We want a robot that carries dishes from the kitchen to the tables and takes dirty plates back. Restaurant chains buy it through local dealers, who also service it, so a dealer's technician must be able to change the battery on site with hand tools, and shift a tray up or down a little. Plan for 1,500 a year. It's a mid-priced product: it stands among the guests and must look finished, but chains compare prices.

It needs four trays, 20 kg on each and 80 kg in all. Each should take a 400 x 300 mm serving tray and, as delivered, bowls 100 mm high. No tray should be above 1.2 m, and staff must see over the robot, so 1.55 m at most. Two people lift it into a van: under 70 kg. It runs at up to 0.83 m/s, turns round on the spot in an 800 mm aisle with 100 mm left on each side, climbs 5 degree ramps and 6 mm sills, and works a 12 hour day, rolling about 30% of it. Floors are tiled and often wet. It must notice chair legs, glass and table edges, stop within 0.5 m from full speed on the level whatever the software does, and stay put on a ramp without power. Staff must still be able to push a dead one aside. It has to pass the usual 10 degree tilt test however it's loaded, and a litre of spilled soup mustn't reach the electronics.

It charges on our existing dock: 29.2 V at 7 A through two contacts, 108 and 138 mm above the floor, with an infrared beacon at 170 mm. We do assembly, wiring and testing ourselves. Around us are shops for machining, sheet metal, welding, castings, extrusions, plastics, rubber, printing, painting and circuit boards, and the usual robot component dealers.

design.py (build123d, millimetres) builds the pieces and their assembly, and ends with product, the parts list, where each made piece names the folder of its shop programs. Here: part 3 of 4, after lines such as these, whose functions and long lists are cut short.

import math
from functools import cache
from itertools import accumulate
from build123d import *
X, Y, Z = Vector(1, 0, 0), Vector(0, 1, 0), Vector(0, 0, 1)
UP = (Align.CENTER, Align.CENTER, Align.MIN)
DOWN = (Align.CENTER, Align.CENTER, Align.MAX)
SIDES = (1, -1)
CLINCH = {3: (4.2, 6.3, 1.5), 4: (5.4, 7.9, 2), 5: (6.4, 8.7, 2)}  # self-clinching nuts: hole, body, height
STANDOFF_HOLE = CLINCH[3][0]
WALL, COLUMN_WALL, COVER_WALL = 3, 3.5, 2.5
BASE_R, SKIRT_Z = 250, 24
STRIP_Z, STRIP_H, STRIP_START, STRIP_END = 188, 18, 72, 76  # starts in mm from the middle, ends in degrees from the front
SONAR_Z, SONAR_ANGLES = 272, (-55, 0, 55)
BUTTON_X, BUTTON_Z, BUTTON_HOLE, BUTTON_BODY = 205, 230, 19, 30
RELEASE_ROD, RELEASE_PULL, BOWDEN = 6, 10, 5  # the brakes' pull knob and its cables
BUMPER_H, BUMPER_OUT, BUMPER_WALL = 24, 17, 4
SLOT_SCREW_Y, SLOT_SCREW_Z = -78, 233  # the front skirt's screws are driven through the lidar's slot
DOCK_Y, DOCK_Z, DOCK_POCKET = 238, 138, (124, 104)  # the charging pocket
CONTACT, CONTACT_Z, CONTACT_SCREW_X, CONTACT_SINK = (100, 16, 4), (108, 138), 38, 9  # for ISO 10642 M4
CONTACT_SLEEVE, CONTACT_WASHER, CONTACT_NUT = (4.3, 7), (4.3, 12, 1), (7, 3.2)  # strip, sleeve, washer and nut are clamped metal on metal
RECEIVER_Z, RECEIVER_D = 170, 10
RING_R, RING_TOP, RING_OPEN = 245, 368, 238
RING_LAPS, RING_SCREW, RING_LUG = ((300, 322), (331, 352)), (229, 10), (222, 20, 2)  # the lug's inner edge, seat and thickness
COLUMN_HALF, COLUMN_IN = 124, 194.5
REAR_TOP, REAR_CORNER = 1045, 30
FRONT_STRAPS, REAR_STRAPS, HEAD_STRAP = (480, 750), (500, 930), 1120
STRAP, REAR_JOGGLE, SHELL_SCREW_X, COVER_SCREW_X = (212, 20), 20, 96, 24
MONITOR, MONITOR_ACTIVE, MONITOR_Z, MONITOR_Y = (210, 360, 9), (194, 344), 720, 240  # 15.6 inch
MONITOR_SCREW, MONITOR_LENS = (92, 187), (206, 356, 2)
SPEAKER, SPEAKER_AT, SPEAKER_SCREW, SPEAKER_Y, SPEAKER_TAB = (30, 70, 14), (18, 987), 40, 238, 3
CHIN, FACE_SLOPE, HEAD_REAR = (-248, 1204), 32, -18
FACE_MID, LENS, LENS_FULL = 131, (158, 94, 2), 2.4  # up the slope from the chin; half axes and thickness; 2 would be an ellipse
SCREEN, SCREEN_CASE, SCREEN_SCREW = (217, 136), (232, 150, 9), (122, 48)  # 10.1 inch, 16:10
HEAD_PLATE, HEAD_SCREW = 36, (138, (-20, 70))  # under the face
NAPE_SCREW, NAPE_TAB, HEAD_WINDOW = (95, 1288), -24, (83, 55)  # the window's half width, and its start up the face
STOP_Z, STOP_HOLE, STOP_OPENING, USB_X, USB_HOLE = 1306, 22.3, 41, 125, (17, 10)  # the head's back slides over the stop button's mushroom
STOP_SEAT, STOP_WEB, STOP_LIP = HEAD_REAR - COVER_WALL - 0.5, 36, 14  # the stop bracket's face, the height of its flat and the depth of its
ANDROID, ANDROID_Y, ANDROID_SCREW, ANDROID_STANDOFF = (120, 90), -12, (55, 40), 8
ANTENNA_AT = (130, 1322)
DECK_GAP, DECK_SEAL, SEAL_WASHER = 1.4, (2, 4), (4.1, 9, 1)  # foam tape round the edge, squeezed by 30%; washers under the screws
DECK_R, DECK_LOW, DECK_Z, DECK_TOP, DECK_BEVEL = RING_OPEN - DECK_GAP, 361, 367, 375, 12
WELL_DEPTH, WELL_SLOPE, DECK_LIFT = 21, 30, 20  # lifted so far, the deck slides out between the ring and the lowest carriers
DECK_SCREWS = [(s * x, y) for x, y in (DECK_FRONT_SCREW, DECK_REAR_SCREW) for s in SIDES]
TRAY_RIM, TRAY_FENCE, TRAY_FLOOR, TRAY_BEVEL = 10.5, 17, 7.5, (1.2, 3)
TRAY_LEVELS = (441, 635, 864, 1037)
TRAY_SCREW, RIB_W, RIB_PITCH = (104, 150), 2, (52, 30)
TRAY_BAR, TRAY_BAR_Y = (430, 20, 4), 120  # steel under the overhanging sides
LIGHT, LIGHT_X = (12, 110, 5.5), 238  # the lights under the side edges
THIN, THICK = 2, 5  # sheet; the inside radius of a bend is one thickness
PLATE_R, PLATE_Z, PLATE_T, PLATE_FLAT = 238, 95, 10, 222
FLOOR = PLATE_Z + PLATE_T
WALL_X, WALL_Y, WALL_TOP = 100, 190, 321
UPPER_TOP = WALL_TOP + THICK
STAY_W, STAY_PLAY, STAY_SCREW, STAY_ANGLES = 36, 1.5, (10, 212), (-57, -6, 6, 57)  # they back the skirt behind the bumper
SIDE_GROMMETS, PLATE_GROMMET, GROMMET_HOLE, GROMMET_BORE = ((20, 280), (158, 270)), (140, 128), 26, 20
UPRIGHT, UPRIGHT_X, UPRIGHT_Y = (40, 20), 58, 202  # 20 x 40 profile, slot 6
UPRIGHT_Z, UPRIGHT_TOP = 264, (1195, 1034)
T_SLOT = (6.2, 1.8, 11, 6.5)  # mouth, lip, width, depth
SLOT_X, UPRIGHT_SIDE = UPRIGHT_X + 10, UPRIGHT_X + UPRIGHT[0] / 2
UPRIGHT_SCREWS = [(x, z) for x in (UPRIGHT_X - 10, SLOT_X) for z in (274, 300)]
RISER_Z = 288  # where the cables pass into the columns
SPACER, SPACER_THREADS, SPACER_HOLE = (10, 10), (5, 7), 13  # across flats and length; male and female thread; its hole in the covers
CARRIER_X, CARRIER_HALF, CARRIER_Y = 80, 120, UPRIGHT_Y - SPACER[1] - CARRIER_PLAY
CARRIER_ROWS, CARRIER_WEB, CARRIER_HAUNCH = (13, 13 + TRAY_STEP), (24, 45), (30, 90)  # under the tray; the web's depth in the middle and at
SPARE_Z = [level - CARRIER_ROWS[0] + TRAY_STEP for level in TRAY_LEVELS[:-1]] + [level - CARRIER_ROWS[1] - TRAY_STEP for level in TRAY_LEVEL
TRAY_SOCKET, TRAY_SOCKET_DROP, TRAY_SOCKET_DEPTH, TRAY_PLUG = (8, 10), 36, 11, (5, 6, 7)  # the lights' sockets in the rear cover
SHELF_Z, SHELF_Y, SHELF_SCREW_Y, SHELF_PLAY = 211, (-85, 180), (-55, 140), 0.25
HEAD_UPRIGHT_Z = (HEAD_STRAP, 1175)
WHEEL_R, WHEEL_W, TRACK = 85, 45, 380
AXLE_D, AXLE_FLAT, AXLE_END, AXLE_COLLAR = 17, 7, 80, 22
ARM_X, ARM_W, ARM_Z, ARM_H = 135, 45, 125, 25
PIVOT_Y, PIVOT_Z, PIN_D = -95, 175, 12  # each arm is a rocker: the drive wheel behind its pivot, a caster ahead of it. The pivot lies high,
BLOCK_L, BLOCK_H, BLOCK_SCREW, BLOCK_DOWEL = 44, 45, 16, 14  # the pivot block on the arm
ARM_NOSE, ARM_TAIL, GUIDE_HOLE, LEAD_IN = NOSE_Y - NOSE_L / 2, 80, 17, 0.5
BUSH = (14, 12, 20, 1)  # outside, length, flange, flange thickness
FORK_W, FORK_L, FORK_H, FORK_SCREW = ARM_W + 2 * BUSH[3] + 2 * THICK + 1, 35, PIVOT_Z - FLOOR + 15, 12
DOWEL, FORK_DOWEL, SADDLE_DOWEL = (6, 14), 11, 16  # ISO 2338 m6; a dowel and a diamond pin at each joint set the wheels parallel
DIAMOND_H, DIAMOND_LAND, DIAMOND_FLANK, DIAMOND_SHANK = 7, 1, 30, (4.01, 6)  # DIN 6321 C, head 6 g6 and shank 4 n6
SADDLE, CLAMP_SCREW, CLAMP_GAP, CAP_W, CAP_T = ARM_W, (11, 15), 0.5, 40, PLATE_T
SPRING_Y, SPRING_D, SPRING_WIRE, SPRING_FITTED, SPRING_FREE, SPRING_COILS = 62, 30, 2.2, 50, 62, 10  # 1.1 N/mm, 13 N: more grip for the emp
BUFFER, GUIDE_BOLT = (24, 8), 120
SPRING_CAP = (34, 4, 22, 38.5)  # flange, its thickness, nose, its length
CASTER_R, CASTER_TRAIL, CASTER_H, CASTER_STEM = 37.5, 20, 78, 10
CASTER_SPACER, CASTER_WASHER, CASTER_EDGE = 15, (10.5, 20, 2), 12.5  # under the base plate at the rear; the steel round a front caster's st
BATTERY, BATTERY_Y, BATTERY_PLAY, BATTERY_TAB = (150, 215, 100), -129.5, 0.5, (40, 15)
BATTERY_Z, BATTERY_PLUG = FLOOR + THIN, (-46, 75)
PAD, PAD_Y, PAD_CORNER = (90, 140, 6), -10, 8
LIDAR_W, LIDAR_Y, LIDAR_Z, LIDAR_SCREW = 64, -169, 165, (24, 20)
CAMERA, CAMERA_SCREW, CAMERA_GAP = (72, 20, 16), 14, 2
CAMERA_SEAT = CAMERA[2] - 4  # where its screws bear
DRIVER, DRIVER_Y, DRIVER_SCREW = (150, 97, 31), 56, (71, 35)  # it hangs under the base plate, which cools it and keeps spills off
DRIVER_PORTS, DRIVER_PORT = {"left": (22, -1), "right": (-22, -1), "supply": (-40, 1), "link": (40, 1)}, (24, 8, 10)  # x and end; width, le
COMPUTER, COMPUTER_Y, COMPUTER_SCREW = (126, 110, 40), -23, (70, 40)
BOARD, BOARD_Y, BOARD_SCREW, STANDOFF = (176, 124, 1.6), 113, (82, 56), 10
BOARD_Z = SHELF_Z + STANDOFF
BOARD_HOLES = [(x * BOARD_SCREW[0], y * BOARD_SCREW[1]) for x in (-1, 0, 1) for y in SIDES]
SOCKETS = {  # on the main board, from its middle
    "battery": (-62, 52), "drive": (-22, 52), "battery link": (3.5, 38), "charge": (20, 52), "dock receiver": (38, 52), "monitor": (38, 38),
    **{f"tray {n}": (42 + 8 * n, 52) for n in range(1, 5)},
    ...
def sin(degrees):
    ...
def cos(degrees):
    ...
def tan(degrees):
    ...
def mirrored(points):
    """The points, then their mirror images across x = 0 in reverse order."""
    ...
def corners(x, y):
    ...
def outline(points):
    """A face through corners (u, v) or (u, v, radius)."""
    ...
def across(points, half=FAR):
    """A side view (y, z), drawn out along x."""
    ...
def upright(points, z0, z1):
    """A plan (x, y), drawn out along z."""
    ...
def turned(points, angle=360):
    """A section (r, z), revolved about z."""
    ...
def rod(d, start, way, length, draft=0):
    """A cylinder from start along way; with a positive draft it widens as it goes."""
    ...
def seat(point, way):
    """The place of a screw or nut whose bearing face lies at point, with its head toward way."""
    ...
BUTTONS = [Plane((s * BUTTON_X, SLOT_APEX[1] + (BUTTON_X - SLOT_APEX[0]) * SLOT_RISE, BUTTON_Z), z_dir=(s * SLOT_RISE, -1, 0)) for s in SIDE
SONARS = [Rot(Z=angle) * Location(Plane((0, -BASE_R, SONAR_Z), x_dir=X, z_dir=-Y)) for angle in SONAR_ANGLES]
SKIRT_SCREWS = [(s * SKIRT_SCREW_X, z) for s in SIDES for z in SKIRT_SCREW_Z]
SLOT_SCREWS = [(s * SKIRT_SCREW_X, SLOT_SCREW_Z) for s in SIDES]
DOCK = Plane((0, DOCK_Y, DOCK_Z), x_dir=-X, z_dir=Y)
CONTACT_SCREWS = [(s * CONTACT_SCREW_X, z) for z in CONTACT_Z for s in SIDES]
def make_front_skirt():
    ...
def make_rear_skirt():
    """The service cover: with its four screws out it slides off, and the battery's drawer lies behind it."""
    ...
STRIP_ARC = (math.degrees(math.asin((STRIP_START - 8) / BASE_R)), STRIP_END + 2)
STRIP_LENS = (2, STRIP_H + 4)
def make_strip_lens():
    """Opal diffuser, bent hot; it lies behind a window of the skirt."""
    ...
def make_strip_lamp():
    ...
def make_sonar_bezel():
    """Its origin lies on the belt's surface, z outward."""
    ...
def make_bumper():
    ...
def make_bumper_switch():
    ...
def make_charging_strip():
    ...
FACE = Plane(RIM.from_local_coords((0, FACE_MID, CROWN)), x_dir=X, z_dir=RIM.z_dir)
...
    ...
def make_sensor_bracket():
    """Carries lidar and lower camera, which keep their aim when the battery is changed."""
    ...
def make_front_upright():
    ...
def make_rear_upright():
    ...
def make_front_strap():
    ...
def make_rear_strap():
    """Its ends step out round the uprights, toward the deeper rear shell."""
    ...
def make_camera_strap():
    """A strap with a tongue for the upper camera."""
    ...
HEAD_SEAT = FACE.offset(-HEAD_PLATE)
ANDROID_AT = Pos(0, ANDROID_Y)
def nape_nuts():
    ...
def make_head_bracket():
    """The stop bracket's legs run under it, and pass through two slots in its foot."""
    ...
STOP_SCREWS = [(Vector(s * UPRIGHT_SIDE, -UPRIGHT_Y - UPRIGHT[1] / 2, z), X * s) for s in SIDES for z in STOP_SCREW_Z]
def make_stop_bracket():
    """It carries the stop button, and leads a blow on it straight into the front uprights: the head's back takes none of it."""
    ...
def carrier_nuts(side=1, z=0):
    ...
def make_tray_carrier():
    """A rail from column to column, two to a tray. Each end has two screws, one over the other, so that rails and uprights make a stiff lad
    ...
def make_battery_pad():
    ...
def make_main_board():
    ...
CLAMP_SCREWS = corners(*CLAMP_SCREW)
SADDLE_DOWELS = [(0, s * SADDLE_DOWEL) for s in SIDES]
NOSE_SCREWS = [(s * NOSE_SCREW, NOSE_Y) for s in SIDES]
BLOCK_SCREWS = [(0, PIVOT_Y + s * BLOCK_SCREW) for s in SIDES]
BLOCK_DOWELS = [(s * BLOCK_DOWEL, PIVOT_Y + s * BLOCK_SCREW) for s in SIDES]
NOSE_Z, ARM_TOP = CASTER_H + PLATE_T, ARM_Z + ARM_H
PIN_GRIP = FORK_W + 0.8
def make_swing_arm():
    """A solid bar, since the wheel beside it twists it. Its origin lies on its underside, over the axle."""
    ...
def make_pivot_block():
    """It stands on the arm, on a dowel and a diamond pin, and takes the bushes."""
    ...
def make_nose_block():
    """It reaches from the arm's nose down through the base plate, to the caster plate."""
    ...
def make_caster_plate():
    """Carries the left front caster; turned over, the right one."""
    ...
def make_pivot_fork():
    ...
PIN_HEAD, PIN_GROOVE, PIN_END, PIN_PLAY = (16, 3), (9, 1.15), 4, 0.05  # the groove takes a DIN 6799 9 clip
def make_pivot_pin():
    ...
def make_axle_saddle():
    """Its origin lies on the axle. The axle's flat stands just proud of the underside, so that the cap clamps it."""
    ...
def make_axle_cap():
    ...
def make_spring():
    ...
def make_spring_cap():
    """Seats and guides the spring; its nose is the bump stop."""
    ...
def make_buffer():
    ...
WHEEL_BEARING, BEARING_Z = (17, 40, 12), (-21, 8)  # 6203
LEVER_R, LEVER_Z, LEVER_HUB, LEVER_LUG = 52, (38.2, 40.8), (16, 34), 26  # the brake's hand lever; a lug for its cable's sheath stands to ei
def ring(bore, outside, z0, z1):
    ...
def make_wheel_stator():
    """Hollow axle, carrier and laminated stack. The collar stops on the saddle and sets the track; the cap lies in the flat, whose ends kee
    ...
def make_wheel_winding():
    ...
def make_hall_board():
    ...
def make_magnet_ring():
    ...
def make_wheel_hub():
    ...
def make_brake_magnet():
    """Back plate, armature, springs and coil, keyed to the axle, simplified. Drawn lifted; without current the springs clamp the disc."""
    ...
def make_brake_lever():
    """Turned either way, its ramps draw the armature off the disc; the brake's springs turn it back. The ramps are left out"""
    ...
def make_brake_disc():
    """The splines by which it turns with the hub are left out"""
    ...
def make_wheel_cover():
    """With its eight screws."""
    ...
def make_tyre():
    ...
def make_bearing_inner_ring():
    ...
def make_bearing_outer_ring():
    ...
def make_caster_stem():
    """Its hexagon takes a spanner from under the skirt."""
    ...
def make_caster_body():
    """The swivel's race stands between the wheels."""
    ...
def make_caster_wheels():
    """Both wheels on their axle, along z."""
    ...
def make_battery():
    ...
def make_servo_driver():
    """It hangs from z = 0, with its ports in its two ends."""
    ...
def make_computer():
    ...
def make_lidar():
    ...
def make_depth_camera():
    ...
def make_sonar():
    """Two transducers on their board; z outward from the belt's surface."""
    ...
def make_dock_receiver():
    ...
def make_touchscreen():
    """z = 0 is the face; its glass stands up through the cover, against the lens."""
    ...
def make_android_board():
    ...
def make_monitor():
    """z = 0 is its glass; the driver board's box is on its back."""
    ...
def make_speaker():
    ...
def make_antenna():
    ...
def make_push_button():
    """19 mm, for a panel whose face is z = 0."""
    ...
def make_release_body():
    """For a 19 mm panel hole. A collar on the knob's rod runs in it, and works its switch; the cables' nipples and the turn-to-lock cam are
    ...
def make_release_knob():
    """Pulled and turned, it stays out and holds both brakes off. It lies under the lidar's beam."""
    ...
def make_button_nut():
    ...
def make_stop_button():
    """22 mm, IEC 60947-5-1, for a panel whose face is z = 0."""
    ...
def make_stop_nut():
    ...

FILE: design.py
def panel_socket(hole, t, depth):
    """Snaps into a panel from z = 0 to -t."""
    with BuildPart() as socket:
        Box(hole[0] + 4, hole[1] + 4, 1.5, align=UP)
        with BuildSketch():
            RectangleRounded(hole[0] - 0.2, hole[1] - 0.2, 1)
        extrude(amount=-depth)
        add(across(mirrored([(hole[1] / 2 + 0.5, -t - 0.2), (hole[1] / 2 - 0.2, -t - 5)]), hole[0] / 4))
    return socket.part


def make_usb_socket():
    with BuildPart() as socket:
        add(panel_socket(USB_HOLE, COVER_WALL, 20))
        with Locations((0, 0, 1.5)):
            Box(13, 6, 11, align=DOWN, mode=Mode.SUBTRACT)  # USB-A
    return socket.part


def make_tray_socket():
    with BuildPart() as socket:
        add(panel_socket(TRAY_SOCKET, COVER_WALL, TRAY_SOCKET_DEPTH))
        with Locations((0, 0, 1.5)):
            Box(*TRAY_PLUG, align=DOWN, mode=Mode.SUBTRACT)
    return socket.part

TERMINAL_T, TERMINAL_L, TERMINAL_BARREL = 0.8, 16, 4.4


def make_ring_terminal():
    with BuildPart() as terminal:
        with BuildSketch():
            Circle(4)
            Rectangle(TERMINAL_L - 2, 3, align=(Align.MIN, Align.CENTER))
            Circle(2.15, mode=Mode.SUBTRACT)
        extrude(amount=TERMINAL_T)
        add(rod(TERMINAL_BARREL, (TERMINAL_L, 0, TERMINAL_BARREL / 2 + 0.2), -X, 9))
    return terminal.part


def grommet(t):
    """For a sheet from z = 0 to t. Its small lip is pushed through from above."""
    groove, barb, lip = GROMMET_HOLE / 2, GROMMET_HOLE / 2 + 1, GROMMET_HOLE / 2 + 2
    with BuildPart() as part:
        add(turned([(GROMMET_BORE / 2, -1.5), (groove, -1.5), (barb, 0), (groove, 0), (groove, t), (lip, t), (lip, t + 1.5), (GROMMET_BORE / 2, t + 1.5)]))
    return part.part


def make_pivot_bush():
    with BuildPart() as bush:
        Cylinder(BUSH[2] / 2, BUSH[3], align=UP)
        Cylinder(BUSH[0] / 2, BUSH[1] - BUSH[3], align=DOWN)
        Hole(PIN_D / 2)
    return bush.part


# ---------------------------------------------------------------- standard parts


def screw(d, length, head, point=0.12):
    """head: its section (r, z), from the rim of its bearing face to the axis."""
    with BuildPart() as part:
        add(turned([(0, -length), (d * min(0.5 - point, 0.38), -length), (d / 2, d * point * (1 if point < 0.2 else 2) - length), (d / 2, min(head[0][1], 0)), *head[head[0][0] == d / 2:]]))
    return part.part


def with_socket(part, top, af, depth):
    with BuildPart() as keyed:
        add(part)
        with BuildSketch(Plane.XY.offset(top)):
            RegularPolygon(af / 2, 6, major_radius=False)
        extrude(amount=-depth, mode=Mode.SUBTRACT)
    return keyed.part


@cache
def cap_screw(d, length):
    r = {4: 7, 5: 8.5, 6: 10}[d] / 2
    return with_socket(screw(d, length, [(r, 0), (r, 0.9 * d), (r - d / 12, d), (0, d)]), d, d - 1, 0.55 * d)


@cache
def button_screw(d, length):
    r, high = 0.95 * d, 0.55 * d
    return with_socket(screw(d, length, [(r, 0), (r, 0.15 * high), (0.85 * r, 0.5 * high), (0.45 * r, high), (0, high)]), high, {4: 2.5, 5: 3}[d], 0.6 * high)


@cache
def pan_screw(d, length, point=0.12):
    r, high = 0.94 * d, 0.82 * d
    with BuildPart() as part:
        add(screw(d, length, [(r, 0), (r, 0.5 * high), (0.62 * r, high), (0, high)], point))
        with Locations((0, 0, high)), PolarLocations(0, 2, angular_range=180):
            Box(d, d / 5, high / 2, align=DOWN, mode=Mode.SUBTRACT)
    return part.part


def tapping_screw(d, length):
    return pan_screw(d, length, 0.4)


def make_contact_screw():
    return with_socket(screw(4, 20, [(2, -2.5), (4.48, 0), (0, 0)]), 0, 2.5, 1.8)

def hexagon(af, high, bore, collar=0):
    with BuildPart() as part:
        with BuildSketch():
            RegularPolygon(af / 2, 6, major_radius=False)
        extrude(amount=high)
        if collar:
            Cylinder(0.46 * af, high + collar, align=UP)
        if bore:
            Hole(bore / 2)
    return part.part


def make_guide_bolt():
    with BuildPart() as bolt:
        add(hexagon(13, 5.3, 0))
        Cylinder(4, GUIDE_BOLT, align=DOWN)
    return bolt.part


def make_pin_clip():
    with BuildPart() as clip:
        add(ring(PIN_GROOVE[0], 18.5, 0, 1.1))
        add(upright([(0, -3.8), (12, -5), (12, 5), (0, 3.8)], 0, 2), mode=Mode.SUBTRACT)
    return clip.part


@cache
def clinch_nut(m):
    hole, body, high = CLINCH[m]
    with BuildPart() as nut:
        Cylinder(body / 2, high, align=UP)
        Cylinder(hole / 2, 0.9, align=DOWN)
        Hole(m / 2)
    return nut.part


def make_t_nut():
    """For slot 6; z = 0 is the profile's face. Its sprung ball bears on the slot's floor, so that it stays where it is set."""
    mouth, lip, width, depth = T_SLOT
    with BuildPart() as nut:
        add(Rot(Z=90) * across(mirrored([(mouth / 2 - 0.2, -0.4), (mouth / 2 - 0.2, -lip), (width / 2 - 0.5, -lip), (width / 2 - 0.5, -lip - 1.6), (3, -lip - 3.6)]), 7))
        with Locations((0, 4.8, 1.6 - depth)):
            Sphere(1.6)
        Hole(2.5)
    return nut.part


def pillar(af, high, m, male, female):
    """A hexagon spacer with a stud under z = 0."""
    with BuildPart() as post:
        add(hexagon(af, high, 0))
        Cylinder(m / 2, male, align=DOWN)
        with Locations((0, 0, high)):
            Cylinder(m / 2, female, align=DOWN, mode=Mode.SUBTRACT)
    return post.part


def make_deck_post():
    return pillar(7, DECK_TOP - WELL_DEPTH - WALL - UPPER_TOP, 4, 6, 10)


def make_carrier_spacer():
    """It locks its T-nut at the tray's height, and stays when the carrier is taken off."""
    return pillar(*SPACER, 5, *SPACER_THREADS)


def make_caster_spacer():
    return pillar(22, CASTER_SPACER, 10, PLATE_T, CASTER_STEM)


def make_dowel():
    with BuildPart() as dowel:
        Cylinder(DOWEL[0] / 2, DOWEL[1], align=UP)
        chamfer(dowel.edges().filter_by(GeomType.CIRCLE), LEAD_IN)
    return dowel.part


def make_diamond_pin():
    """z = 0 is its shoulder. It bears on two lands, which face along y, and is relieved along x."""
    r, shank, foot, land = DOWEL[0] / 2, DIAMOND_SHANK[0] / 2, -DIAMOND_SHANK[1], DIAMOND_LAND / 2
    edge = math.sqrt(r ** 2 - land ** 2)
    tip, waist = edge + land / tan(DIAMOND_FLANK), land + edge * tan(DIAMOND_FLANK)
    with BuildPart() as pin:
        add(turned([(0, foot), (shank - LEAD_IN, foot), (shank, foot + LEAD_IN), (shank, 0), (r, 0), (r, DIAMOND_H - 3 * LEAD_IN), (r - LEAD_IN, DIAMOND_H), (0, DIAMOND_H)]))
        with BuildSketch():
            Circle(2 * tip)
            add(outline([(0, -tip), (waist, 0), (0, tip), (-waist, 0)]), mode=Mode.SUBTRACT)
        extrude(amount=DIAMOND_H, mode=Mode.SUBTRACT)
    return pin.part


# ---------------------------------------------------------------- places. Of a pair, the left one comes first

HERE, TURNED = Location(), Rot(Z=180)
COLUMNS = (HERE, TURNED)
WHEELS = [turn * Pos(TRACK / 2, 0, WHEEL_R) * Rot(Y=90) for turn in COLUMNS]
AXLES = [turn * Pos(ARM_X, 0, WHEEL_R) for turn in COLUMNS]
GUIDES = [Pos(s * ARM_X, SPRING_Y) for s in SIDES]
CASTER_PLATES = [Pos(ARM_X, 0, CASTER_H), Pos(-ARM_X, 0, NOSE_Z) * Rot(Y=180)]
TRAYS = [Pos(Z=z) for z in TRAY_LEVELS]
LIGHTS = [tray * turn * Pos(LIGHT_X, 0) for tray in TRAYS for turn in COLUMNS]
STRIPS = [Pos(Z=STRIP_Z) * Rot(Z=angle) for angle in (STRIP_ARC[0] - 90, -90 - STRIP_ARC[1])]
NAPE = Plane((0, HEAD_REAR, STOP_Z), x_dir=-X, z_dir=Y)
STOP = NAPE.offset(STOP_SEAT - HEAD_REAR)
ANTENNAS = [Location(Plane((s * ANTENNA_AT[0], HEAD_REAR - COVER_WALL, ANTENNA_AT[1]), x_dir=X, z_dir=-Y)) for s in SIDES]
ANDROID_SEAT = Location(HEAD_SEAT) * ANDROID_AT * Pos(Z=ANDROID_STANDOFF - THIN)
SHELL_LEVELS = [(HERE, z) for z in (HEAD_STRAP, *FRONT_STRAPS)] + [(TURNED, z) for z in REAR_STRAPS]
BOARD_TOP = BOARD_Z + BOARD[2]
TRAY_SOCKETS = [Plane((0, COLUMN_IN, z - TRAY_SOCKET_DROP), x_dir=X, z_dir=-Y) for z in TRAY_LEVELS]
CONTACTS = [seat((x, DOCK_Y, z), -Y) for x, z in CONTACT_SCREWS]  # behind the strips
TERMINALS = [Plane((CONTACT_SCREW_X, DOCK_Y - WALL - CONTACT_WASHER[2] - CONTACT_NUT[1], z), x_dir=X, z_dir=-Y) for z in CONTACT_Z]  # on the contact nuts


def on_column(turn, x, z, out=0):
    """A place on a column, that far out from the uprights' slotted faces toward the trays."""
    return turn * Location(Plane((x, out - UPRIGHT_Y, z), x_dir=X, z_dir=Y))

FOOT_SLOTS = [(turn, s * x, z) for turn in COLUMNS for s in SIDES for x, z in UPRIGHT_SCREWS]
STRAP_SLOTS = [(turn, s * SLOT_X, z) for turn, z in [(HERE, HEAD_UPRIGHT_Z[1]), *SHELL_LEVELS] for s in SIDES]
CARRIER_SLOTS = [(turn, s * SLOT_X, z - drop) for z in TRAY_LEVELS for turn in COLUMNS for s in SIDES for drop in CARRIER_ROWS]
SPACER_SLOTS = CARRIER_SLOTS + [(turn, s * SLOT_X, z) for z in SPARE_Z for turn in COLUMNS for s in SIDES]
STOP_SLOTS = [Location(Plane(at, x_dir=Y, z_dir=way)) for at, way in STOP_SCREWS]
T_NUTS = [on_column(*slot) for slot in FOOT_SLOTS + STRAP_SLOTS + SPACER_SLOTS] + STOP_SLOTS


def copies(piece, places):
    return [place * piece for place in places]


def clinched(nuts):
    return [seat(at + way * THIN, way) * clinch_nut(m) for at, way, m in nuts]


def flat(points, z):
    return [Pos(x, y, z) for x, y in points]


def dowel_places(pair, z, y=0):
    return [Pos(s * ARM_X, y, z) * Pos(*pair[0]) for s in SIDES]


def diamond_places(pair, z, way, y=0):
    """The lands stand square to the line from the pin to its dowel."""
    dowel, pin = map(Vector, pair)
    return [Location(Plane(pin + (s * ARM_X, y, z), x_dir=dowel - pin, z_dir=way)) for s in SIDES]


# ---------------------------------------------------------------- harness


def lead(d, finish, *points, start="frame", end="frame", bend=3.5):
    """A cable through these corners, each rounded to so many diameters. It starts and ends on those bodies."""
    points = [Vector(p) for p in points]
    ways = [(b - a).normalized() for a, b in zip(points, points[1:])]
    marks = [(start, points[0], ways[0])]
    for corner, before, after in zip(points[1:], ways, ways[1:]):
        reach = max(bend * d * tan(before.get_angle(after) / 2), d)
        marks += [("frame", corner - before * reach, before), ("frame", corner + after * reach, after)]
    marks.append((end, points[-1], ways[-1]))
    marks = [m for m, last in zip(marks, [None, *marks]) if not last or (m[1] - last[1]).length > 0.5]
    return {"d": d, "finish": finish + " rubber", "through": [[body, [round(v, 2) for v in p], [round(v, 3) for v in way]] for body, p, way in marks]}


def plug(name, z, dx=0):
    """The last two corners of a cable that comes down from height z into a socket of the main board."""
    x, y = SOCKETS[name]
    return (x + dx, BOARD_Y + y, z), (x + dx, BOARD_Y + y, BOARD_TOP)


def riser(side, dx, dz, y=222):
    """The way from the base through a grommet of the upper plate and up into the front (-1) or rear (1) column."""
    return (dx, side * 165, RISER_Z + dz), (dx, side * y, RISER_Z + dz), (dx, side * y, RING_TOP - 10)


def from_below(side, dy, dz):
    """The way from under the base plate up the outside of a wall, and in through its rear grommet."""
    (x, y), (wall_y, wall_z) = PLATE_GROMMET, SIDE_GROMMETS[1]
    return (side * x, y + dy, PLATE_Z - DRIVER_PORT[2]), (side * x, y + dy, 160), (side * x, wall_y + dy, 220), (side * x, wall_y + dy, wall_z + dz)


def harness():
    face = lambda x, y, z=-24: FACE.from_local_coords((x, y, z))
    port = lambda name, dx=0: Vector(DRIVER_PORTS[name][0] + dx, DRIVER_Y + DRIVER_PORTS[name][1] * (DRIVER[1] / 2 + DRIVER_PORT[1]), PLATE_Z - DRIVER_PORT[2])
    front, back, side = COMPUTER_Y - COMPUTER[1] / 2, COMPUTER_Y + COMPUTER[1] / 2, COMPUTER_SCREW[0] - 7
    android_low, android_high = (ANDROID_Y + s * ANDROID[1] / 2 for s in (-1, 1))
    climb = lambda x, y: ((x, y, 440), (x, y, 1150), face(x, -96 + (y + 212) / cos(FACE_SLOPE)))
    box_y, box_low, box_high = MONITOR_Y - MONITOR[2] - 7, MONITOR_Z - 55, MONITOR_Z + 55
    (gy, gz), (rear_y, rear_z), under, cables = *SIDE_GROMMETS, PLATE_Z - DRIVER_PORT[2], []

    pack, behind = Vector(BATTERY_PLUG[0], BATTERY_Y + BATTERY[1] + 6, BATTERY_Z + BATTERY_PLUG[1]), (SHELF_Y[1] + WALL_Y) / 2
    for s, colour in ((-1, "red"), (1, "black")):
        dx, pole = 3.6 * s, pack + X * (3.6 * s - 4)
        x = SOCKETS["battery"][0] + dx
        cables.append(lead(4, colour, pole, pole + Y * 30, (x, behind, pack.Z), (x, behind, 256), *plug("battery", 256, dx)))
        start = port("supply", -dx)
        cables.append(lead(4, colour, start, (start.X, PLATE_GROMMET[1] + 2 - 2.5 * s, under), *from_below(-1, 2 - 2.5 * s, 2), (-80, rear_y + 2 - 2.5 * s, rear_z + 2), *plug("drive", rear_z + 2, -dx)))
    cables.append(lead(3, "grey", pack + X * 9, pack + (9, 30, 0), (0, behind, pack.Z), (0, behind, 250), *plug("battery link", 250)))
    for s, terminal, colour in zip((-1, 1), TERMINALS, ("black", "red")):
        crimp, x, y = terminal.from_local_coords((TERMINAL_L, 0, TERMINAL_BARREL / 2)), SOCKETS["charge"][0] + 2.5 * s, 215 + 2 * s
        out = crimp + X * (16 - 3 * s)
        cables.append(lead(3, colour, crimp, out, (out.X, y + 4, 175 - 3 * s), (x, y, 218 - 3 * s), (x, y, 250), *plug("charge", 250, 2.5 * s)))
    cables.append(lead(3, "grey", (0, DOCK_Y - WALL - 9, RECEIVER_Z), (0, 208, RECEIVER_Z), (38, 200, 200), (38, 200, 248), *plug("dock receiver", 248)))
    x = SOCKETS["driver link"][0]
    cables.append(lead(3, "grey", port("link"), (port("link").X, PLATE_GROMMET[1] + 3, under), *from_below(1, 3, 2), (x, rear_y + 3, rear_z + 2), *plug("driver link", rear_z + 2)))

    for s, name, button in zip(SIDES, ("left", "right"), ("switch", "release")):
        end, motor_port = s * (TRACK / 2 - AXLE_END), port(name)
        cables.append(lead(6, "black", (end, -1.4, WHEEL_R), (s * 72, -1.4, WHEEL_R), (s * 72, -52, under), (motor_port.X, -52, under), motor_port, start=name + " arm"))
        cables.append(lead(2.5, "blue", (end, 3.1, WHEEL_R), (s * 92, 3.1, WHEEL_R), (s * 92, PLATE_GROMMET[1] - 5, under), *from_below(s, -5, -4), (s * 88, rear_y - 5, rear_z - 4),
                           *plug(name + " brake", rear_z - 4), start=name + " arm"))
        sonar, knob, inner = SONARS[1 + s], BUTTONS[s < 0], s * SOCKETS["switch"][0]
        cables.append(lead(3, "grey", (sonar * Pos(Z=-13)).position, (sonar * Pos(Z=-35)).position, (s * 135, -60, gz + 6), (s * 135, gy - 1, gz + 6), (inner, gy - 1, gz + 6), *plug(name + " sonar", gz + 6)))
        tail = knob.origin - knob.z_dir * BUTTON_BODY + Z * 5
        cables.append(lead(4, "black", tail, tail - knob.z_dir * 10, (s * 172, gy - 20, gz), (s * 150, gy - 6, gz), (inner, gy - 6, gz), *plug(button, gz)))
        r = BASE_R - WALL - STRIP_LENS[0] - 1.5
        tail = (s * r * sin(STRIP_ARC[1]), -r * cos(STRIP_ARC[1]), STRIP_Z)
        cables.append(lead(2.5, "white", tail, (s * 240, -35, STRIP_Z), (s * 232, gy + 5, STRIP_Z), (s * 232, gy + 5, gz + 3), (inner, gy + 5, gz + 3), *plug(name + " strip", gz + 3)))
        x = s * (SPEAKER_AT[0] + 10)
        cables.append(lead(2, "red", (x, box_y, box_high), (x, box_y, SPEAKER_AT[1] - SPEAKER[1] / 2)))
        aerial = (ANTENNAS[s < 0] * Pos(-s * 14, 0, 1)).position
        cables.append(lead(1.2, "black", aerial, aerial - Y * 22, face(s * 75, 10, -22), face(s * 55, 10, -22), face(s * 55, 10, -28.4)))

    knob = BUTTONS[1]
    for s, name in zip(SIDES, ("left", "right")):  # the Bowden cables of the brakes' hand release
        tail, lever = knob.origin - knob.z_dir * BUTTON_BODY - knob.z_dir.cross(Z) * 3 * s - Z * 2, Vector(s * (TRACK + sum(LEVER_Z)) / 2, 5, WHEEL_R + LEVER_R)
        over = [tail - knob.z_dir * 24, (-150, gy + 1, gz - 6), (165, gy + 1, gz - 6)] if s > 0 else [tail - knob.z_dir * 75]
        cables.append(lead(BOWDEN, "black", tail, *over, (s * 185, 135, 205), lever + Y * 72, lever, start="release knob", end=name + " brake lever", bend=7))

    z = SKIRT_Z + BUMPER_H / 2
    cables.append(lead(3, "yellow", (0, -BASE_R, z), (0, -231, z), (0, -231, 135), (-86, -200, 150), (-86, -94, 150), (-86, -94, 246), *plug("bumper", 246)))
    cables.append(lead(3, "grey", (0, 13 - BASE_R, SONAR_Z + 8), (0, -165, SONAR_Z + 8), *plug("front sonar", SONAR_Z + 8)))
    cables.append(lead(5, "black", (0, LIDAR_Y + LIDAR_W / 2, 226), (0, front, 226)))
    eye = lambda x: LOWER_CAMERA.from_local_coords((x, 0, CAMERA[2] / 2))
    cables.append(lead(4, "black", eye(CAMERA[0] / 2), eye(52), (86, -150, 180), (86, -94, 180), (86, -94, 236), (86, -50, 236), (side, -50, 236)))
    for name, colour in (("computer", "red"), ("computer link", "grey")):
        cables.append(lead(4, colour, (SOCKETS[name][0], back, 242), *plug(name, 242)))

    eye = lambda v: UPPER_CAMERA.from_local_coords((28, v, CAMERA[2] / 2 - 2))
    cables.append(lead(4, "black", (35, front, 238), (35, -108, 238), (35, -108, 284), *riser(-1, 5, -4), (28, -222, 440), eye(-45), eye(-CAMERA[1] / 2)))
    cables.append(lead(5, "blue", (20, front, 238), (20, -108, 238), (20, -108, 290), *riser(-1, 5.5, 2), *climb(30, -209), face(30, android_low)))
    cables.append(lead(5, "red", *plug("head", 290)[::-1], *riser(-1, -5.5, 2), *climb(-30, -209), face(-30, android_low)))
    stop = STOP.origin + (-9.5, -28, 0)
    cables.append(lead(4, "yellow", *plug("stop", 284)[::-1], *riser(-1, -5, -4), *climb(-30, -215), face(-68, -55), face(-68, 45), stop - X * 58, stop))
    cables.append(lead(5, "black", face(30, android_low, -22), *climb(30, -216)[::-1], *riser(-1, 0, 6)[::-1], *riser(1, -3, 5), (-15, box_y, 600), (-15, box_y, box_low)))
    cables.append(lead(4, "red", *plug("monitor", RISER_Z + 5)[::-1], (3, BOARD_Y + SOCKETS["monitor"][1], RISER_Z + 5), *riser(1, 3, 5)[1:], (15, box_y, 600), (15, box_y, box_low)))
    cables.append(lead(1.5, "white", face(-20, android_high), face(-20, android_high + 14), face(-20, android_high + 14, SCREEN_TOP - SCREEN_CASE[2])))
    usb = NAPE.origin + X * USB_X - Y * 20
    cables.append(lead(3, "black", usb, usb - Y * 22, face(100, android_high + 14), face(38, android_high + 14), face(38, android_high)))

    for k, (level, socket) in enumerate(zip(TRAY_LEVELS, TRAY_SOCKETS)):
        high, low, x, y, z = level + 2.5, level - 7, 3 * (k - 1.5), UPRIGHT_Y + 12.5, RISER_Z - 4
        for s in SIDES:
            pin = socket.from_local_coords((1.2 * s, 0, 1.5 - TRAY_PLUG[2]))
            cables.append(lead(2, "white", (s * (LIGHT_X - 5), 0, high), (s * 60, 0, high), (s * 35, 10, low), (pin.X, 90, low), (pin.X, 155, low), pin - Y * 25, pin))
        tail, (top, board) = socket.offset(-TRAY_SOCKET_DEPTH).origin, plug(f"tray {k + 1}", z - 30)
        down, dip, row = math.copysign(28.5, x) - x, 258 + abs(x), 168 + 3 * k
        drip_loop = (down, y, dip), (x, y, dip), (x, y, z)
        cables.append(lead(2.5, "white", tail, (0, y, tail.Z), (down, y, tail.Z - 40), *drip_loop, (x, row, z), (top[0], row, z), top, board))
    return cables


def each(name, *numbers):
    """Names of copies: those numbers, or first to last."""
    return [f"{name}-{n}" for n in (range(numbers[0], numbers[1] + 1) if len(numbers) == 2 else numbers)]


def put(names, way=None, travel=40):
    names = [names] if isinstance(names, str) else names
    return {"put": names, "from": [round(v, 4) for v in way], "travel": travel} if way is not None else {"put": names}


def put_by(names, *path):
    """The moves by which they come in, counted from their place outward."""
    return {"put": [names] if isinstance(names, str) else names, "path": [list(move) for move in path]}


def with_nuts(sheet, nuts, way):
    return {"group": f"{sheet} with nuts", "steps": [put(sheet), put(nuts, way, 10)]}


def made(name, material, finish, **more):
    return {name: {"folder": name.lower().replace(" ", "_"), "material": material, "finish": finish, **more}}


def bought(name, what, material=None, finish=None, grams=None, threads=None):
    words = {"bought": what, "material": material, "finish": finish, "grams": grams, "threads": threads}
    return {name: {key: value for key, value in words.items() if value}}


def thread(male, d, pitch, z0, z1, x=0, y=0):
    return {"male": male, "d": d, "pitch": pitch, "from": [x, y, z0], "to": [x, y, z1]}


def motor(n):
    """The fixed and the turning parts of hub motor n."""
    return ([f"Wheel stator-{n}", f"Wheel winding-{n}", f"Hall board-{n}", f"Brake magnet-{n}", *each("Bearing inner ring", 2 * n - 1, 2 * n)],
            [f"Wheel hub-{n}", f"Magnet ring-{n}", f"Wheel cover-{n}", f"Tyre-{n}", f"Brake disc-{n}", *each("Bearing outer ring", 2 * n - 1, 2 * n)])


def caster(n):
    return [f"Caster stem-{n}", f"Caster body-{n}", f"Caster wheels-{n}"]


def pins(joint, n):
    return [f"{joint} dowel-{n}", f"{joint} diamond pin-{n}"]


def rocker(n):
    """What swings with arm n."""
    return [f"Swing arm-{n}", f"Pivot block-{n}", f"Axle saddle-{n}", f"Axle cap-{n}", f"Nose block-{n}", f"Caster plate-{n}", f"Caster stem-{n}", *each("Clamp screw", 4 * n - 3, 4 * n),
            *pins("Saddle", n), *pins("Block", n), *(copy for name in ("Pivot bush", "Block screw", "Nose screw") for copy in each(name, 2 * n - 1, 2 * n)), *motor(n)[0]]


def arm_steps(n, s):
    return [{"group": f"drive {n}", "steps": [
        put(f"Swing arm-{n}"), put(pins("Block", n), Z), put(f"Pivot block-{n}", Z), put(each("Block screw", 2 * n - 1, 2 * n), Z, 70),
        put(f"Pivot bush-{2 * n - 1}", X), put(f"Pivot bush-{2 * n}", -X), put(pins("Saddle", n), -Z), put(f"Axle saddle-{n}", -Z),
        put([*motor(n)[0], *motor(n)[1], f"Brake lever-{n}"], X * s, 70), put(f"Axle cap-{n}", -Z), put(each("Clamp screw", 4 * n - 3, 4 * n), Z, 90)]},
        put(f"@drive {n}", Z, 220), put(f"Pivot pin-{n}", X * s, 70), put(f"Pin clip-{n}", -Z, 14),
        put(f"Nose block-{n}", -Z, 60), put(f"Caster plate-{n}", -Z), put(each("Nose screw", 2 * n - 1, 2 * n), Z, 90), put(caster(n), -Z)]

TRAY_FITTINGS = ("Tray bar", "Light board", "Light lens")  # two of each


def carrier_steps(n):
    rails = [step for k, s in ((2 * n - 1, 1), (2 * n, -1)) for step in
             (with_nuts(f"Tray carrier-{k}", each("Carrier nut", 2 * k - 1, 2 * k), -Z), put(f"@Tray carrier-{k} with nuts", X * s, 200))]
    return [*rails, *(put_by(each("Carrier screw", k, k + 3), (0, s * 25, 0), (0, 0, 60), (400, 0, 0)) for k, s in ((8 * n - 7, 1), (8 * n - 3, -1)))]


def tray_steps(n, level):
    return [{"group": f"tray {n}", "steps": [put(f"Tray-{n}"), *(put(each(name, 2 * n - 1, 2 * n), -Z) for name in TRAY_FITTINGS)]},
            put_by(f"@tray {n}", (0, 0, REAR_TOP + 15 - level), (0, 500, 0)), put_by(each("Tray screw", 4 * n - 3, 4 * n), (0, 0, 30), (400, 0, 0)),
            put_by(f"Mat-{n}", (0, 0, REAR_TOP + 20 - level), (0, 500, 0))]


if __name__ == "__main__":
    assembly = Compound(children=[
        make_base_plate(),  # Base plate-1
        *copies(make_caster_stem(), flat(CASTERS, 0)),  # Caster stem
        *copies(make_caster_body(), flat(CASTERS, 0)),  # Caster body
        *copies(make_caster_wheels(), [Pos(x, y + CASTER_TRAIL, CASTER_R) * Rot(Y=90) for x, y in CASTERS]),  # Caster wheels
        *copies(make_caster_spacer(), [seat((x, y, PLATE_Z), -Z) for x, y in REAR_CASTERS]),  # Caster spacer
        *copies(ring(*CASTER_WASHER[:2], 0, CASTER_WASHER[2]), flat(REAR_CASTERS, CASTER_H)),  # Caster washer
        *copies(make_bumper_stay(), [Rot(Z=angle) for angle in STAY_ANGLES]),  # Bumper stay
        *copies(cap_screw(6, 12), [seat((x, y, PLATE_Z - THICK), -Z) for x, y in STAY_SCREWS]),  # Stay screw
        *copies(grommet(PLATE_T), [Pos(s * PLATE_GROMMET[0], PLATE_GROMMET[1], PLATE_Z) for s in SIDES]),  # Plate grommet
        *copies(make_dowel(), dowel_places(FORK_DOWELS, FLOOR + THICK - DOWEL[1], PIVOT_Y)),  # Fork dowel
        *copies(make_diamond_pin(), diamond_places(FORK_DOWELS, FLOOR, Z, PIVOT_Y)),  # Fork diamond pin
        *copies(make_pivot_fork(), [Pos(s * ARM_X, PIVOT_Y, FLOOR) for s in SIDES]),  # Pivot fork
        *copies(cap_screw(6, 12), flat(FORK_SCREWS, FLOOR + THICK)),  # Fork screw
        *copies(make_swing_arm(), [Pos(s * ARM_X, 0, ARM_Z) for s in SIDES]),  # Swing arm
        *copies(make_dowel(), dowel_places(BLOCK_DOWELS, ARM_TOP - DOWEL[1] / 2)),  # Block dowel
        *copies(make_diamond_pin(), diamond_places(BLOCK_DOWELS, ARM_TOP, Z)),  # Block diamond pin
        *copies(make_pivot_block(), [Pos(s * ARM_X, 0, ARM_TOP) for s in SIDES]),  # Pivot block
        *copies(cap_screw(6, 60), [Pos(s * ARM_X + x, y, ARM_TOP + BLOCK_H) for s in SIDES for x, y in BLOCK_SCREWS]),  # Block screw
        *copies(make_pivot_bush(), [seat((s * ARM_X + t * ARM_W / 2, PIVOT_Y, PIVOT_Z), X * t) for s in SIDES for t in SIDES]),  # Pivot bush
        *copies(make_pivot_pin(), [seat((s * (ARM_X + FORK_W / 2), PIVOT_Y, PIVOT_Z), X * s) for s in SIDES]),  # Pivot pin
        *copies(make_pin_clip(), [Location(Plane((s * (ARM_X + FORK_W / 2 - PIN_GRIP), PIVOT_Y, PIVOT_Z), x_dir=-Z, z_dir=X * -s)) for s in SIDES]),  # Pin clip
        *copies(make_nose_block(), [Pos(s * ARM_X, 0, NOSE_Z) for s in SIDES]),  # Nose block
        *copies(make_caster_plate(), CASTER_PLATES),  # Caster plate
        *copies(cap_screw(6, 70), [Pos(s * ARM_X + x, y, ARM_TOP) for s in SIDES for x, y in NOSE_SCREWS]),  # Nose screw
        *copies(make_dowel(), dowel_places(SADDLE_DOWELS, ARM_Z - DOWEL[1] / 2)),  # Saddle dowel
        *copies(make_diamond_pin(), diamond_places(SADDLE_DOWELS, ARM_Z, -Z)),  # Saddle diamond pin
        *copies(make_axle_saddle(), AXLES),  # Axle saddle
        *copies(make_axle_cap(), [axle * Pos(Z=-AXLE_FLAT - CAP_T) for axle in AXLES]),  # Axle cap
        *copies(cap_screw(6, 80), [axle * Pos(x, y, ARM_TOP - WHEEL_R) for axle in AXLES for x, y in CLAMP_SCREWS]),  # Clamp screw
        *copies(make_wheel_stator(), WHEELS),  # Wheel stator
        *copies(make_wheel_winding(), WHEELS),  # Wheel winding
        *copies(make_hall_board(), WHEELS),  # Hall board
        *copies(make_bearing_inner_ring(), [wheel * Pos(Z=z) for wheel in WHEELS for z in BEARING_Z]),  # Bearing inner ring
        *copies(make_bearing_outer_ring(), [wheel * Pos(Z=z) for wheel in WHEELS for z in BEARING_Z]),  # Bearing outer ring
        *copies(make_magnet_ring(), WHEELS),  # Magnet ring
        *copies(make_wheel_hub(), WHEELS),  # Wheel hub
        *copies(make_brake_magnet(), WHEELS),  # Brake magnet
        *copies(make_brake_disc(), WHEELS),  # Brake disc
        *copies(make_brake_lever(), WHEELS),  # Brake lever
        *copies(make_wheel_cover(), WHEELS),  # Wheel cover
        *copies(make_tyre(), WHEELS),  # Tyre
        *copies(make_guide_bolt(), [guide * seat((0, 0, PLATE_Z), -Z) for guide in GUIDES]),  # Guide bolt
        *copies(make_buffer(), [guide * Pos(Z=FLOOR) for guide in GUIDES]),  # Buffer
        *copies(make_spring(), [guide * Pos(Z=ARM_TOP) for guide in GUIDES]),  # Spring
        *copies(make_spring_cap(), [guide * Pos(Z=ARM_TOP + SPRING_FITTED) for guide in GUIDES]),  # Spring cap
        *copies(hexagon(13, 6.8, 8, 2.4), [guide * Pos(Z=ARM_TOP + SPRING_FITTED + SPRING_CAP[1]) for guide in GUIDES]),  # Preload nut
        make_left_wall(),  # Left wall-1
        make_right_wall(),  # Right wall-1
        *clinched(wall_head_nuts(1) + wall_head_nuts(-1)),  # Wall head nut
        *clinched(wall_back_nuts(1) + wall_back_nuts(-1)),  # Wall back nut
        *clinched(wall_front_nuts(1) + wall_front_nuts(-1)),  # Wall front nut
        *copies(cap_screw(5, 10), flat(WALL_FOOT_SCREWS, FLOOR + THIN)),  # Wall screw
        *copies(grommet(THIN), [seat((s * (WALL_X - THIN), y, z), X * s) for s in SIDES for y, z in SIDE_GROMMETS]),  # Wall grommet
        make_sensor_bracket(),  # Sensor bracket-1
        *copies(cap_screw(5, 10), flat(SENSOR_SCREWS, FLOOR + THIN)),  # Bracket screw
        Pos(0, LIDAR_Y, LIDAR_Z) * make_lidar(),  # Lidar-1
        *copies(pan_screw(3, 8), [seat((x, LIDAR_Y + y, LIDAR_Z - THIN), -Z) for x, y in corners(*LIDAR_SCREW)]),  # Lidar screw
        *copies(make_depth_camera(), [LOWER_CAMERA, UPPER_CAMERA]),  # Depth camera
        *clinched(camera_nuts(LOWER_CAMERA) + camera_nuts(UPPER_CAMERA)),  # Camera nut
        *copies(pan_screw(3, 16), [plane * Pos(s * CAMERA_SCREW, 0, CAMERA_SEAT) for plane in (LOWER_CAMERA, UPPER_CAMERA) for s in SIDES]),  # Camera screw
        Pos(0, DRIVER_Y, PLATE_Z) * make_servo_driver(),  # Servo driver-1
        *copies(cap_screw(4, 8), [seat((x, y, PLATE_Z - THIN), -Z) for x, y in DRIVER_SCREWS]),  # Driver screw
        make_battery_drawer(),  # Battery drawer-1
        *copies(button_screw(4, 8), [seat((x, WALL_Y + THIN, z), Y) for x, z in DRAWER_SCREWS]),  # Drawer screw
        Pos(0, BATTERY_Y + BATTERY[1] / 2, BATTERY_Z) * make_battery(),  # Battery-1
        Pos(0, PAD_Y, SHELF_Z - PAD[2]) * make_battery_pad(),  # Battery pad-1
        make_shelf(),  # Shelf-1
        *clinched(shelf_nuts()),  # Shelf nut
        *copies(button_screw(4, 8), [seat((s * WALL_X, y, SHELF_SCREW_Z), X * s) for s in SIDES for y in SHELF_SCREW_Y]),  # Shelf screw
        Pos(0, COMPUTER_Y, SHELF_Z + THIN) * make_computer(),  # Computer-1
        *copies(button_screw(4, 6), flat(COMPUTER_SCREWS, SHELF_Z + 2 * THIN)),  # Computer screw
        *copies(ring(3, STANDOFF_HOLE, 0, STANDOFF), [Pos(x, BOARD_Y + y, SHELF_Z) for x, y in BOARD_HOLES]),  # Board standoff

        Pos(0, BOARD_Y, BOARD_Z) * make_main_board(),  # Main board-1
        *copies(pan_screw(3, 8), [Pos(x, BOARD_Y + y, BOARD_TOP) for x, y in BOARD_HOLES]),  # Board screw
        make_upper_plate(),  # Upper plate-1
        *copies(cap_screw(5, 10), flat(WALL_HEAD_SCREWS, UPPER_TOP)),  # Upper screw
        *copies(grommet(THICK), [on_column(turn, 0, RISER_Z) for turn in COLUMNS]),  # Riser grommet
        *copies(make_front_upright(), [Pos(s * UPRIGHT_X, -UPRIGHT_Y - UPRIGHT[1] / 2, UPRIGHT_Z) for s in SIDES]),  # Front upright
        *copies(make_rear_upright(), [Pos(-s * UPRIGHT_X, UPRIGHT_Y + UPRIGHT[1] / 2, UPRIGHT_Z) for s in SIDES]),  # Rear upright
        *copies(make_t_nut(), T_NUTS),  # T-nut
        *copies(cap_screw(5, 10), [on_column(*slot, THICK) for slot in FOOT_SLOTS]),  # Upright screw
        make_camera_strap(),  # Camera strap-1
        Pos(Z=FRONT_STRAPS[1]) * make_front_strap(),  # Front strap-1
        *copies(make_rear_strap(), [TURNED * Pos(Z=z) for z in REAR_STRAPS]),  # Rear strap
        make_head_bracket(),  # Head bracket-1
        *copies(clinch_nut(4), [on_column(turn, s * COVER_SCREW_X, z) * Rot(X=180) for turn, z in SHELL_LEVELS for s in SIDES]),  # Strap nut
        *clinched(nape_nuts()),  # Nape nut
        *copies(button_screw(5, 8), [on_column(*slot, THIN) for slot in STRAP_SLOTS]),  # Strap screw
        make_stop_bracket(),  # Stop bracket-1
        *copies(button_screw(5, 8), [slot * Pos(Z=THIN) for slot in STOP_SLOTS]),  # Stop bracket screw
        *copies(ring(3, STANDOFF_HOLE, 0, ANDROID_STANDOFF), [ANDROID_SEAT * Pos(x, y, -ANDROID_STANDOFF) for x, y in corners(*ANDROID_SCREW)]),  # Head standoff
        ANDROID_SEAT * make_android_board(),  # Android board-1
        *copies(pan_screw(3, 8), [ANDROID_SEAT * Pos(x, y, 1.6) for x, y in corners(*ANDROID_SCREW)]),  # Android screw
        make_front_skirt(),  # Front skirt-1
        *copies(button_screw(4, 8), [seat((x, SLOT_SCREW_Y - WALL, z), -Y) for x, z in SLOT_SCREWS]),  # Front skirt screw
        *copies(make_sonar_bezel(), SONARS),  # Sonar bezel
        *copies(make_sonar(), SONARS),  # Sonar
        *copies(make_strip_lens(), STRIPS),  # Strip lens
        *copies(make_strip_lamp(), STRIPS),  # Strip lamp
        BUTTONS[0] * make_push_button(),  # Power switch-1
        BUTTONS[1] * make_release_body(),  # Release body-1
        BUTTONS[1] * make_release_knob(),  # Release knob-1
        *copies(make_button_nut(), [plane * Pos(Z=-WALL - 3) for plane in BUTTONS]),  # Button nut
        make_bumper_switch(),  # Bumper switch-1
        make_bumper(),  # Bumper-1
        make_rear_skirt(),  # Rear skirt-1
        *copies(button_screw(4, 8), [seat((x, WALL_Y + WALL, z), Y) for x, z in SKIRT_SCREWS]),  # Rear skirt screw
        *copies(make_charging_strip(), [DOCK * Pos(0, z - DOCK_Z) for z in CONTACT_Z]),  # Charging strip
        *copies(make_contact_screw(), [seat((x, DOCK_Y + CONTACT[2], z), Y) for x, z in CONTACT_SCREWS]),  # Contact screw
        *copies(ring(*CONTACT_SLEEVE, 0, WALL), CONTACTS),  # Contact sleeve
        *copies(ring(*CONTACT_WASHER[:2], 0, CONTACT_WASHER[2]), [place * Pos(Z=WALL) for place in CONTACTS]),  # Contact washer
        *copies(hexagon(*CONTACT_NUT, 4), [place * Pos(Z=WALL + CONTACT_WASHER[2]) for place in CONTACTS]),  # Contact nut
        *copies(make_ring_terminal(), TERMINALS),  # Ring terminal
        *copies(hexagon(*CONTACT_NUT, 4, 1.8), [terminal.offset(TERMINAL_T) for terminal in TERMINALS]),  # Terminal nut
        DOCK * Pos(0, RECEIVER_Z - DOCK_Z, -WALL) * make_dock_receiver(),  # Dock receiver-1
        make_front_shell(),  # Front shell-1
        TURNED * make_rear_shell(),  # Rear shell-1
        *copies(tapping_screw(3.5, 16), [on_column(turn, s * SHELL_SCREW_X, z, THIN + COVER_WALL * (z != HEAD_STRAP) - REAR_JOGGLE * (turn is TURNED)) for turn, z in SHELL_LEVELS for s in SIDES]),  # Shell screw
        *copies(button_screw(4, 8), flat(corners(*RING_SCREW), UPPER_TOP + RING_LUG[2])),  # Ring screw
        TURNED * Location(MONITOR_SEAT) * make_monitor(),  # Monitor-1
        TURNED * Location(MONITOR_SEAT) * Pos(Z=WALL) * make_monitor_lens(),  # Monitor lens-1
        *copies(tapping_screw(2.9, 9.5), [seat((x, MONITOR_Y - MONITOR[2], MONITOR_Z + z), -Y) for x, z in corners(*MONITOR_SCREW)]),  # Monitor screw
        *copies(make_speaker(), [Plane((s * SPEAKER_AT[0], SPEAKER_Y, SPEAKER_AT[1]), x_dir=X, z_dir=Y) for s in SIDES]),  # Speaker
        *copies(tapping_screw(2.9, 9.5), [seat((x, SPEAKER_Y - SPEAKER_TAB - 2, SPEAKER_AT[1] + z), -Y) for x, z in corners(SPEAKER_AT[0], SPEAKER_SCREW)]),  # Speaker screw
        FACE * make_head_cover(),  # Head cover-1
        *copies(tapping_screw(3.5, 16), [FACE * seat((x, y, -HEAD_PLATE - THIN), -Z) for x, y in HEAD_SCREWS]),  # Head screw
        *copies(make_ear(), [FACE * place for place in EARS]),  # Ear
        *copies(tapping_screw(2.9, 9.5), [FACE * seat((x, y, -COVER_WALL), -Z) for x, y in EAR_SCREWS]),  # Ear screw
        FACE * make_touchscreen(),  # Touchscreen-1
        *copies(tapping_screw(2.9, 9.5), [FACE * seat((x, y, SCREEN_TOP - SCREEN_CASE[2] - 1), -Z) for x, y in corners(*SCREEN_SCREW)]),  # Screen screw
        FACE * Pos(Z=-LENS[2]) * make_face_lens(),  # Face lens-1
        make_head_back(),  # Head back-1
        *copies(button_screw(4, 10), [seat((s * NAPE_SCREW[0], HEAD_REAR, NAPE_SCREW[1]), Y) for s in SIDES]),  # Nape screw
        STOP * make_stop_button(),  # Stop button-1
        STOP * Pos(Z=-THIN - 5) * make_stop_nut(),  # Stop nut-1
        NAPE * Pos(-USB_X, 0) * make_usb_socket(),  # USB socket-1
        *copies(make_antenna(), ANTENNAS),  # Antenna
        make_front_cover(),  # Front cover-1
        TURNED * make_rear_cover(),  # Rear cover-1
        *copies(button_screw(4, 10), [on_column(turn, s * COVER_SCREW_X, z, UPRIGHT_Y - COLUMN_IN) for turn, z in SHELL_LEVELS for s in SIDES]),  # Cover screw
        *copies(make_deck_post(), flat(DECK_SCREWS, UPPER_TOP)),  # Deck post
        make_deck(),  # Deck-1
        make_deck_seal(),  # Deck seal-1
        *copies(ring(*SEAL_WASHER[:2], 0, SEAL_WASHER[2]), flat(DECK_SCREWS, DECK_TOP - WELL_DEPTH)),  # Deck washer
        *copies(button_screw(4, 10), flat(DECK_SCREWS, DECK_TOP - WELL_DEPTH + SEAL_WASHER[2])),  # Deck screw
        *copies(make_carrier_spacer(), [on_column(*slot) for slot in SPACER_SLOTS]),  # Carrier spacer
        *copies(make_tray_carrier(), [tray * turn for tray in TRAYS for turn in COLUMNS]),  # Tray carrier
        *clinched([nut for z in TRAY_LEVELS for s in SIDES for nut in carrier_nuts(s, z)]),  # Carrier nut
        *copies(make_tray_socket(), TRAY_SOCKETS),  # Tray socket
        *copies(cap_screw(5, 8), [on_column(*slot, UPRIGHT_Y - CARRIER_Y + THIN) for slot in CARRIER_SLOTS]),  # Carrier screw
        *copies(make_tray(), TRAYS),  # Tray
        *copies(button_screw(4, 10), [tray * Pos(x, y, TRAY_FLOOR - WALL) for tray in TRAYS for x, y in corners(*TRAY_SCREW)]),  # Tray screw
        *copies(make_tray_bar(), [tray * Pos(0, s * TRAY_BAR_Y) for tray in TRAYS for s in SIDES]),  # Tray bar
        *copies(make_mat(), [tray * Pos(Z=TRAY_FLOOR) for tray in TRAYS]),  # Mat
        *copies(make_light_board(), [light * Pos(Z=TRAY_FLOOR - WALL) * Rot(Z=90) * Rot(X=180) for light in LIGHTS]),  # Light board
        *copies(make_light_lens(), [light * Pos(Z=TRAY_FLOOR - WALL - LIGHT[2]) for light in LIGHTS]),  # Light lens
    ])

    WHITE, GLOSS, BLACK, STEEL, SHEET = "#e6e9ee plastic", "#e6e9ee paint", "#111114 plastic", "mild steel S235", "steel DC01"
    HUB_MOTOR = "hub motor 6.5 inch, 24 V 250 W, 5 N m rated and 15 peak, with a spring-applied brake of 10 N m and its hand lever, Hall sensors, 1024 line encoder and 6203-2RS bearings"
    CASTER = f"twin-wheel swivel castor 75 mm, low build, 70 kg, ball race, M10 x {CASTER_STEM} stem"
    RELEASE = f"pull knob control 19 mm, {RELEASE_PULL} mm stroke, turn to lock, with two Bowden cables and a switch 30 V 1 A"
    DRIVES = (("left", 1, 1), ("right", 2, -1))
    BUMP, DROOP, LEVER_TURN = 3.9, -4.1, round(math.degrees(RELEASE_PULL / LEVER_R))
    NORMAL = FACE.z_dir
    NUTS = {  # the clinch nuts of each sheet
        **{f"{side.title()} wall-1": [*each("Wall head nut", 3 * n - 2, 3 * n), *each("Wall back nut", 4 * n - 3, 4 * n), f"Wall front nut-{n}"] for side, n, s in DRIVES},
        "Shelf-1": each("Shelf nut", 1, 8), "Sensor bracket-1": each("Camera nut", 1, 2),
        "Head bracket-1": each("Strap nut", 1, 2) + each("Nape nut", 1, 2), "Camera strap-1": each("Strap nut", 3, 4) + each("Camera nut", 3, 4),
        "Front strap-1": each("Strap nut", 5, 6), "Rear strap-1": each("Strap nut", 7, 8), "Rear strap-2": each("Strap nut", 9, 10),
        **{f"Tray carrier-{n}": each("Carrier nut", 2 * n - 1, 2 * n) for n in range(1, 9)},
    }

    product = {
        "name": "Four-tray restaurant delivery robot",
        "yearly": 1500,
        "pieces": {
            **made("Base plate", STEEL, "zinc steel"), **made("Upper plate", STEEL, "dark grey paint"), **made("Left wall", SHEET, "dark grey paint"),
            **made("Right wall", SHEET, "dark grey paint"), **made("Shelf", SHEET, "zinc steel"), **made("Sensor bracket", SHEET, "dark grey paint"),
            **made("Pivot fork", STEEL, "zinc steel"), **made("Swing arm", "aluminium 6061-T6", "aluminium"), **made("Pivot pin", "steel C45", "blackened steel"),
            **made("Axle saddle", "aluminium 6061-T6", "aluminium"), **made("Axle cap", STEEL, "zinc steel"), **made("Spring", "spring steel", "blackened steel"),
            **made("Pivot block", "aluminium 6061-T6", "aluminium"), **made("Nose block", "aluminium 6061-T6", "aluminium"), **made("Caster plate", STEEL, "zinc steel"),
            **made("Spring cap", "acetal (POM)", "white plastic"), **made("Battery pad", "foam", "black rubber"), **made("Battery drawer", SHEET, "zinc steel"),
            **made("Front upright", "aluminium 6063-T6", "aluminium"), **made("Rear upright", "aluminium 6063-T6", "aluminium"),
            **made("Front strap", SHEET, "zinc steel"), **made("Rear strap", SHEET, "zinc steel"),
            **made("Camera strap", SHEET, "zinc steel"), **made("Head bracket", "aluminium 5052-H32", "aluminium"), **made("Stop bracket", STEEL, "#f2c400 paint"),
            **made("Tray carrier", SHEET, "#f29a1c paint"), **made("Tray bar", "steel C45", "zinc steel"), **made("Bumper stay", STEEL, "zinc steel"),
            **made("Front skirt", "ABS", WHITE), **made("Rear skirt", "ABS", WHITE), **made("Front shell", "ABS", GLOSS), **made("Rear shell", "ABS", GLOSS),
            **made("Front cover", "ABS", WHITE), **made("Rear cover", "ABS", WHITE), **made("Head back", "ABS", WHITE), **made("Deck", "ABS", "#d3d8de plastic"),
            **made("Head cover", "ABS", BLACK), **made("Ear", "ABS", BLACK), **made("Face lens", "acrylic", "clear"), **made("Monitor lens", "acrylic", "clear"),
            **made("Sonar bezel", "ABS", "#77736e plastic"), **made("Strip lens", "acrylic", "#b4b9c2 plastic"), **made("Bumper", "rubber EPDM", "black rubber"),
            **made("Charging strip", "brass C260", "nickel"), **made("Tray", "ABS", "#f29a1c plastic"), **made("Mat", "silicone", "#94582a plastic"),
            **made("Light lens", "PC", "#dff6f4 plastic"), **made("Main board", "FR4", "green plastic"), **made("Light board", "FR4", "white plastic"),

            **bought("Wheel stator", HUB_MOTOR, "steel", "steel", 870), **bought("Wheel winding", HUB_MOTOR, "copper", "copper", 400),
            **bought("Hall board", HUB_MOTOR, "FR4", "green plastic", 5), **bought("Bearing inner ring", HUB_MOTOR, "steel", "steel", 22),
            **bought("Bearing outer ring", HUB_MOTOR, "steel", "steel", 43), **bought("Magnet ring", HUB_MOTOR, "steel", "nickel", 450),
            **bought("Wheel hub", HUB_MOTOR, "aluminium", "aluminium", 510), **bought("Wheel cover", HUB_MOTOR, "aluminium", "aluminium", 140),
            **bought("Tyre", HUB_MOTOR, "rubber", "black rubber", 420),
            **bought("Brake magnet", HUB_MOTOR, "steel", "zinc steel", 840), **bought("Brake disc", HUB_MOTOR, "steel", "blackened steel", 80), **bought("Brake lever", HUB_MOTOR, "steel", "zinc steel", 20),
            **bought("Caster stem", CASTER, "steel", "zinc steel", 32, [thread(True, 10, 1.5, CASTER_H, CASTER_H + CASTER_STEM)]),
            **bought("Caster body", CASTER, "PA6", "black plastic", 80), **bought("Caster wheels", CASTER, "PA6", "#2a2a2c plastic", 140),  # with polyurethane treads
            **bought("Battery", "LiFePO4 battery pack 25.6 V 25 Ah, 640 Wh, with protection board, thermistor and a charge gauge on CAN", "ABS", "#1596d2 plastic", 5500),
            **bought("Servo driver", "two-channel servo driver 24 V, 15 A rated and 30 A peak a channel, CAN, wired enable and forward limit inputs", "aluminium", "black paint", 450),
            **bought("Computer", "fanless navigation computer 12 V 12 W with inertial sensor", "aluminium", "dark grey paint", 650),
            **bought("Android board", "Android board 12 V 5 W with Wi-Fi", "FR4", "green plastic", 90),
            **bought("Lidar", "single-line lidar 905 nm, 270 degrees, 12 V 2.5 W", "ABS", "#0b0b0e plastic", 220, [thread(False, 3, 0.5, 0, 8, x, y) for x, y in corners(*LIDAR_SCREW)]),
            **bought("Depth camera", "depth camera, USB, 5 V 2 W", "ABS", "#14121c plastic", 40),
            **bought("Sonar", "twin ultrasonic sensor 40 kHz, 5 V", "aluminium", "#8c8a86 plastic", 12),
            **bought("Dock receiver", "infrared docking receiver 5 V", "PC", "#200c10 plastic", 6),
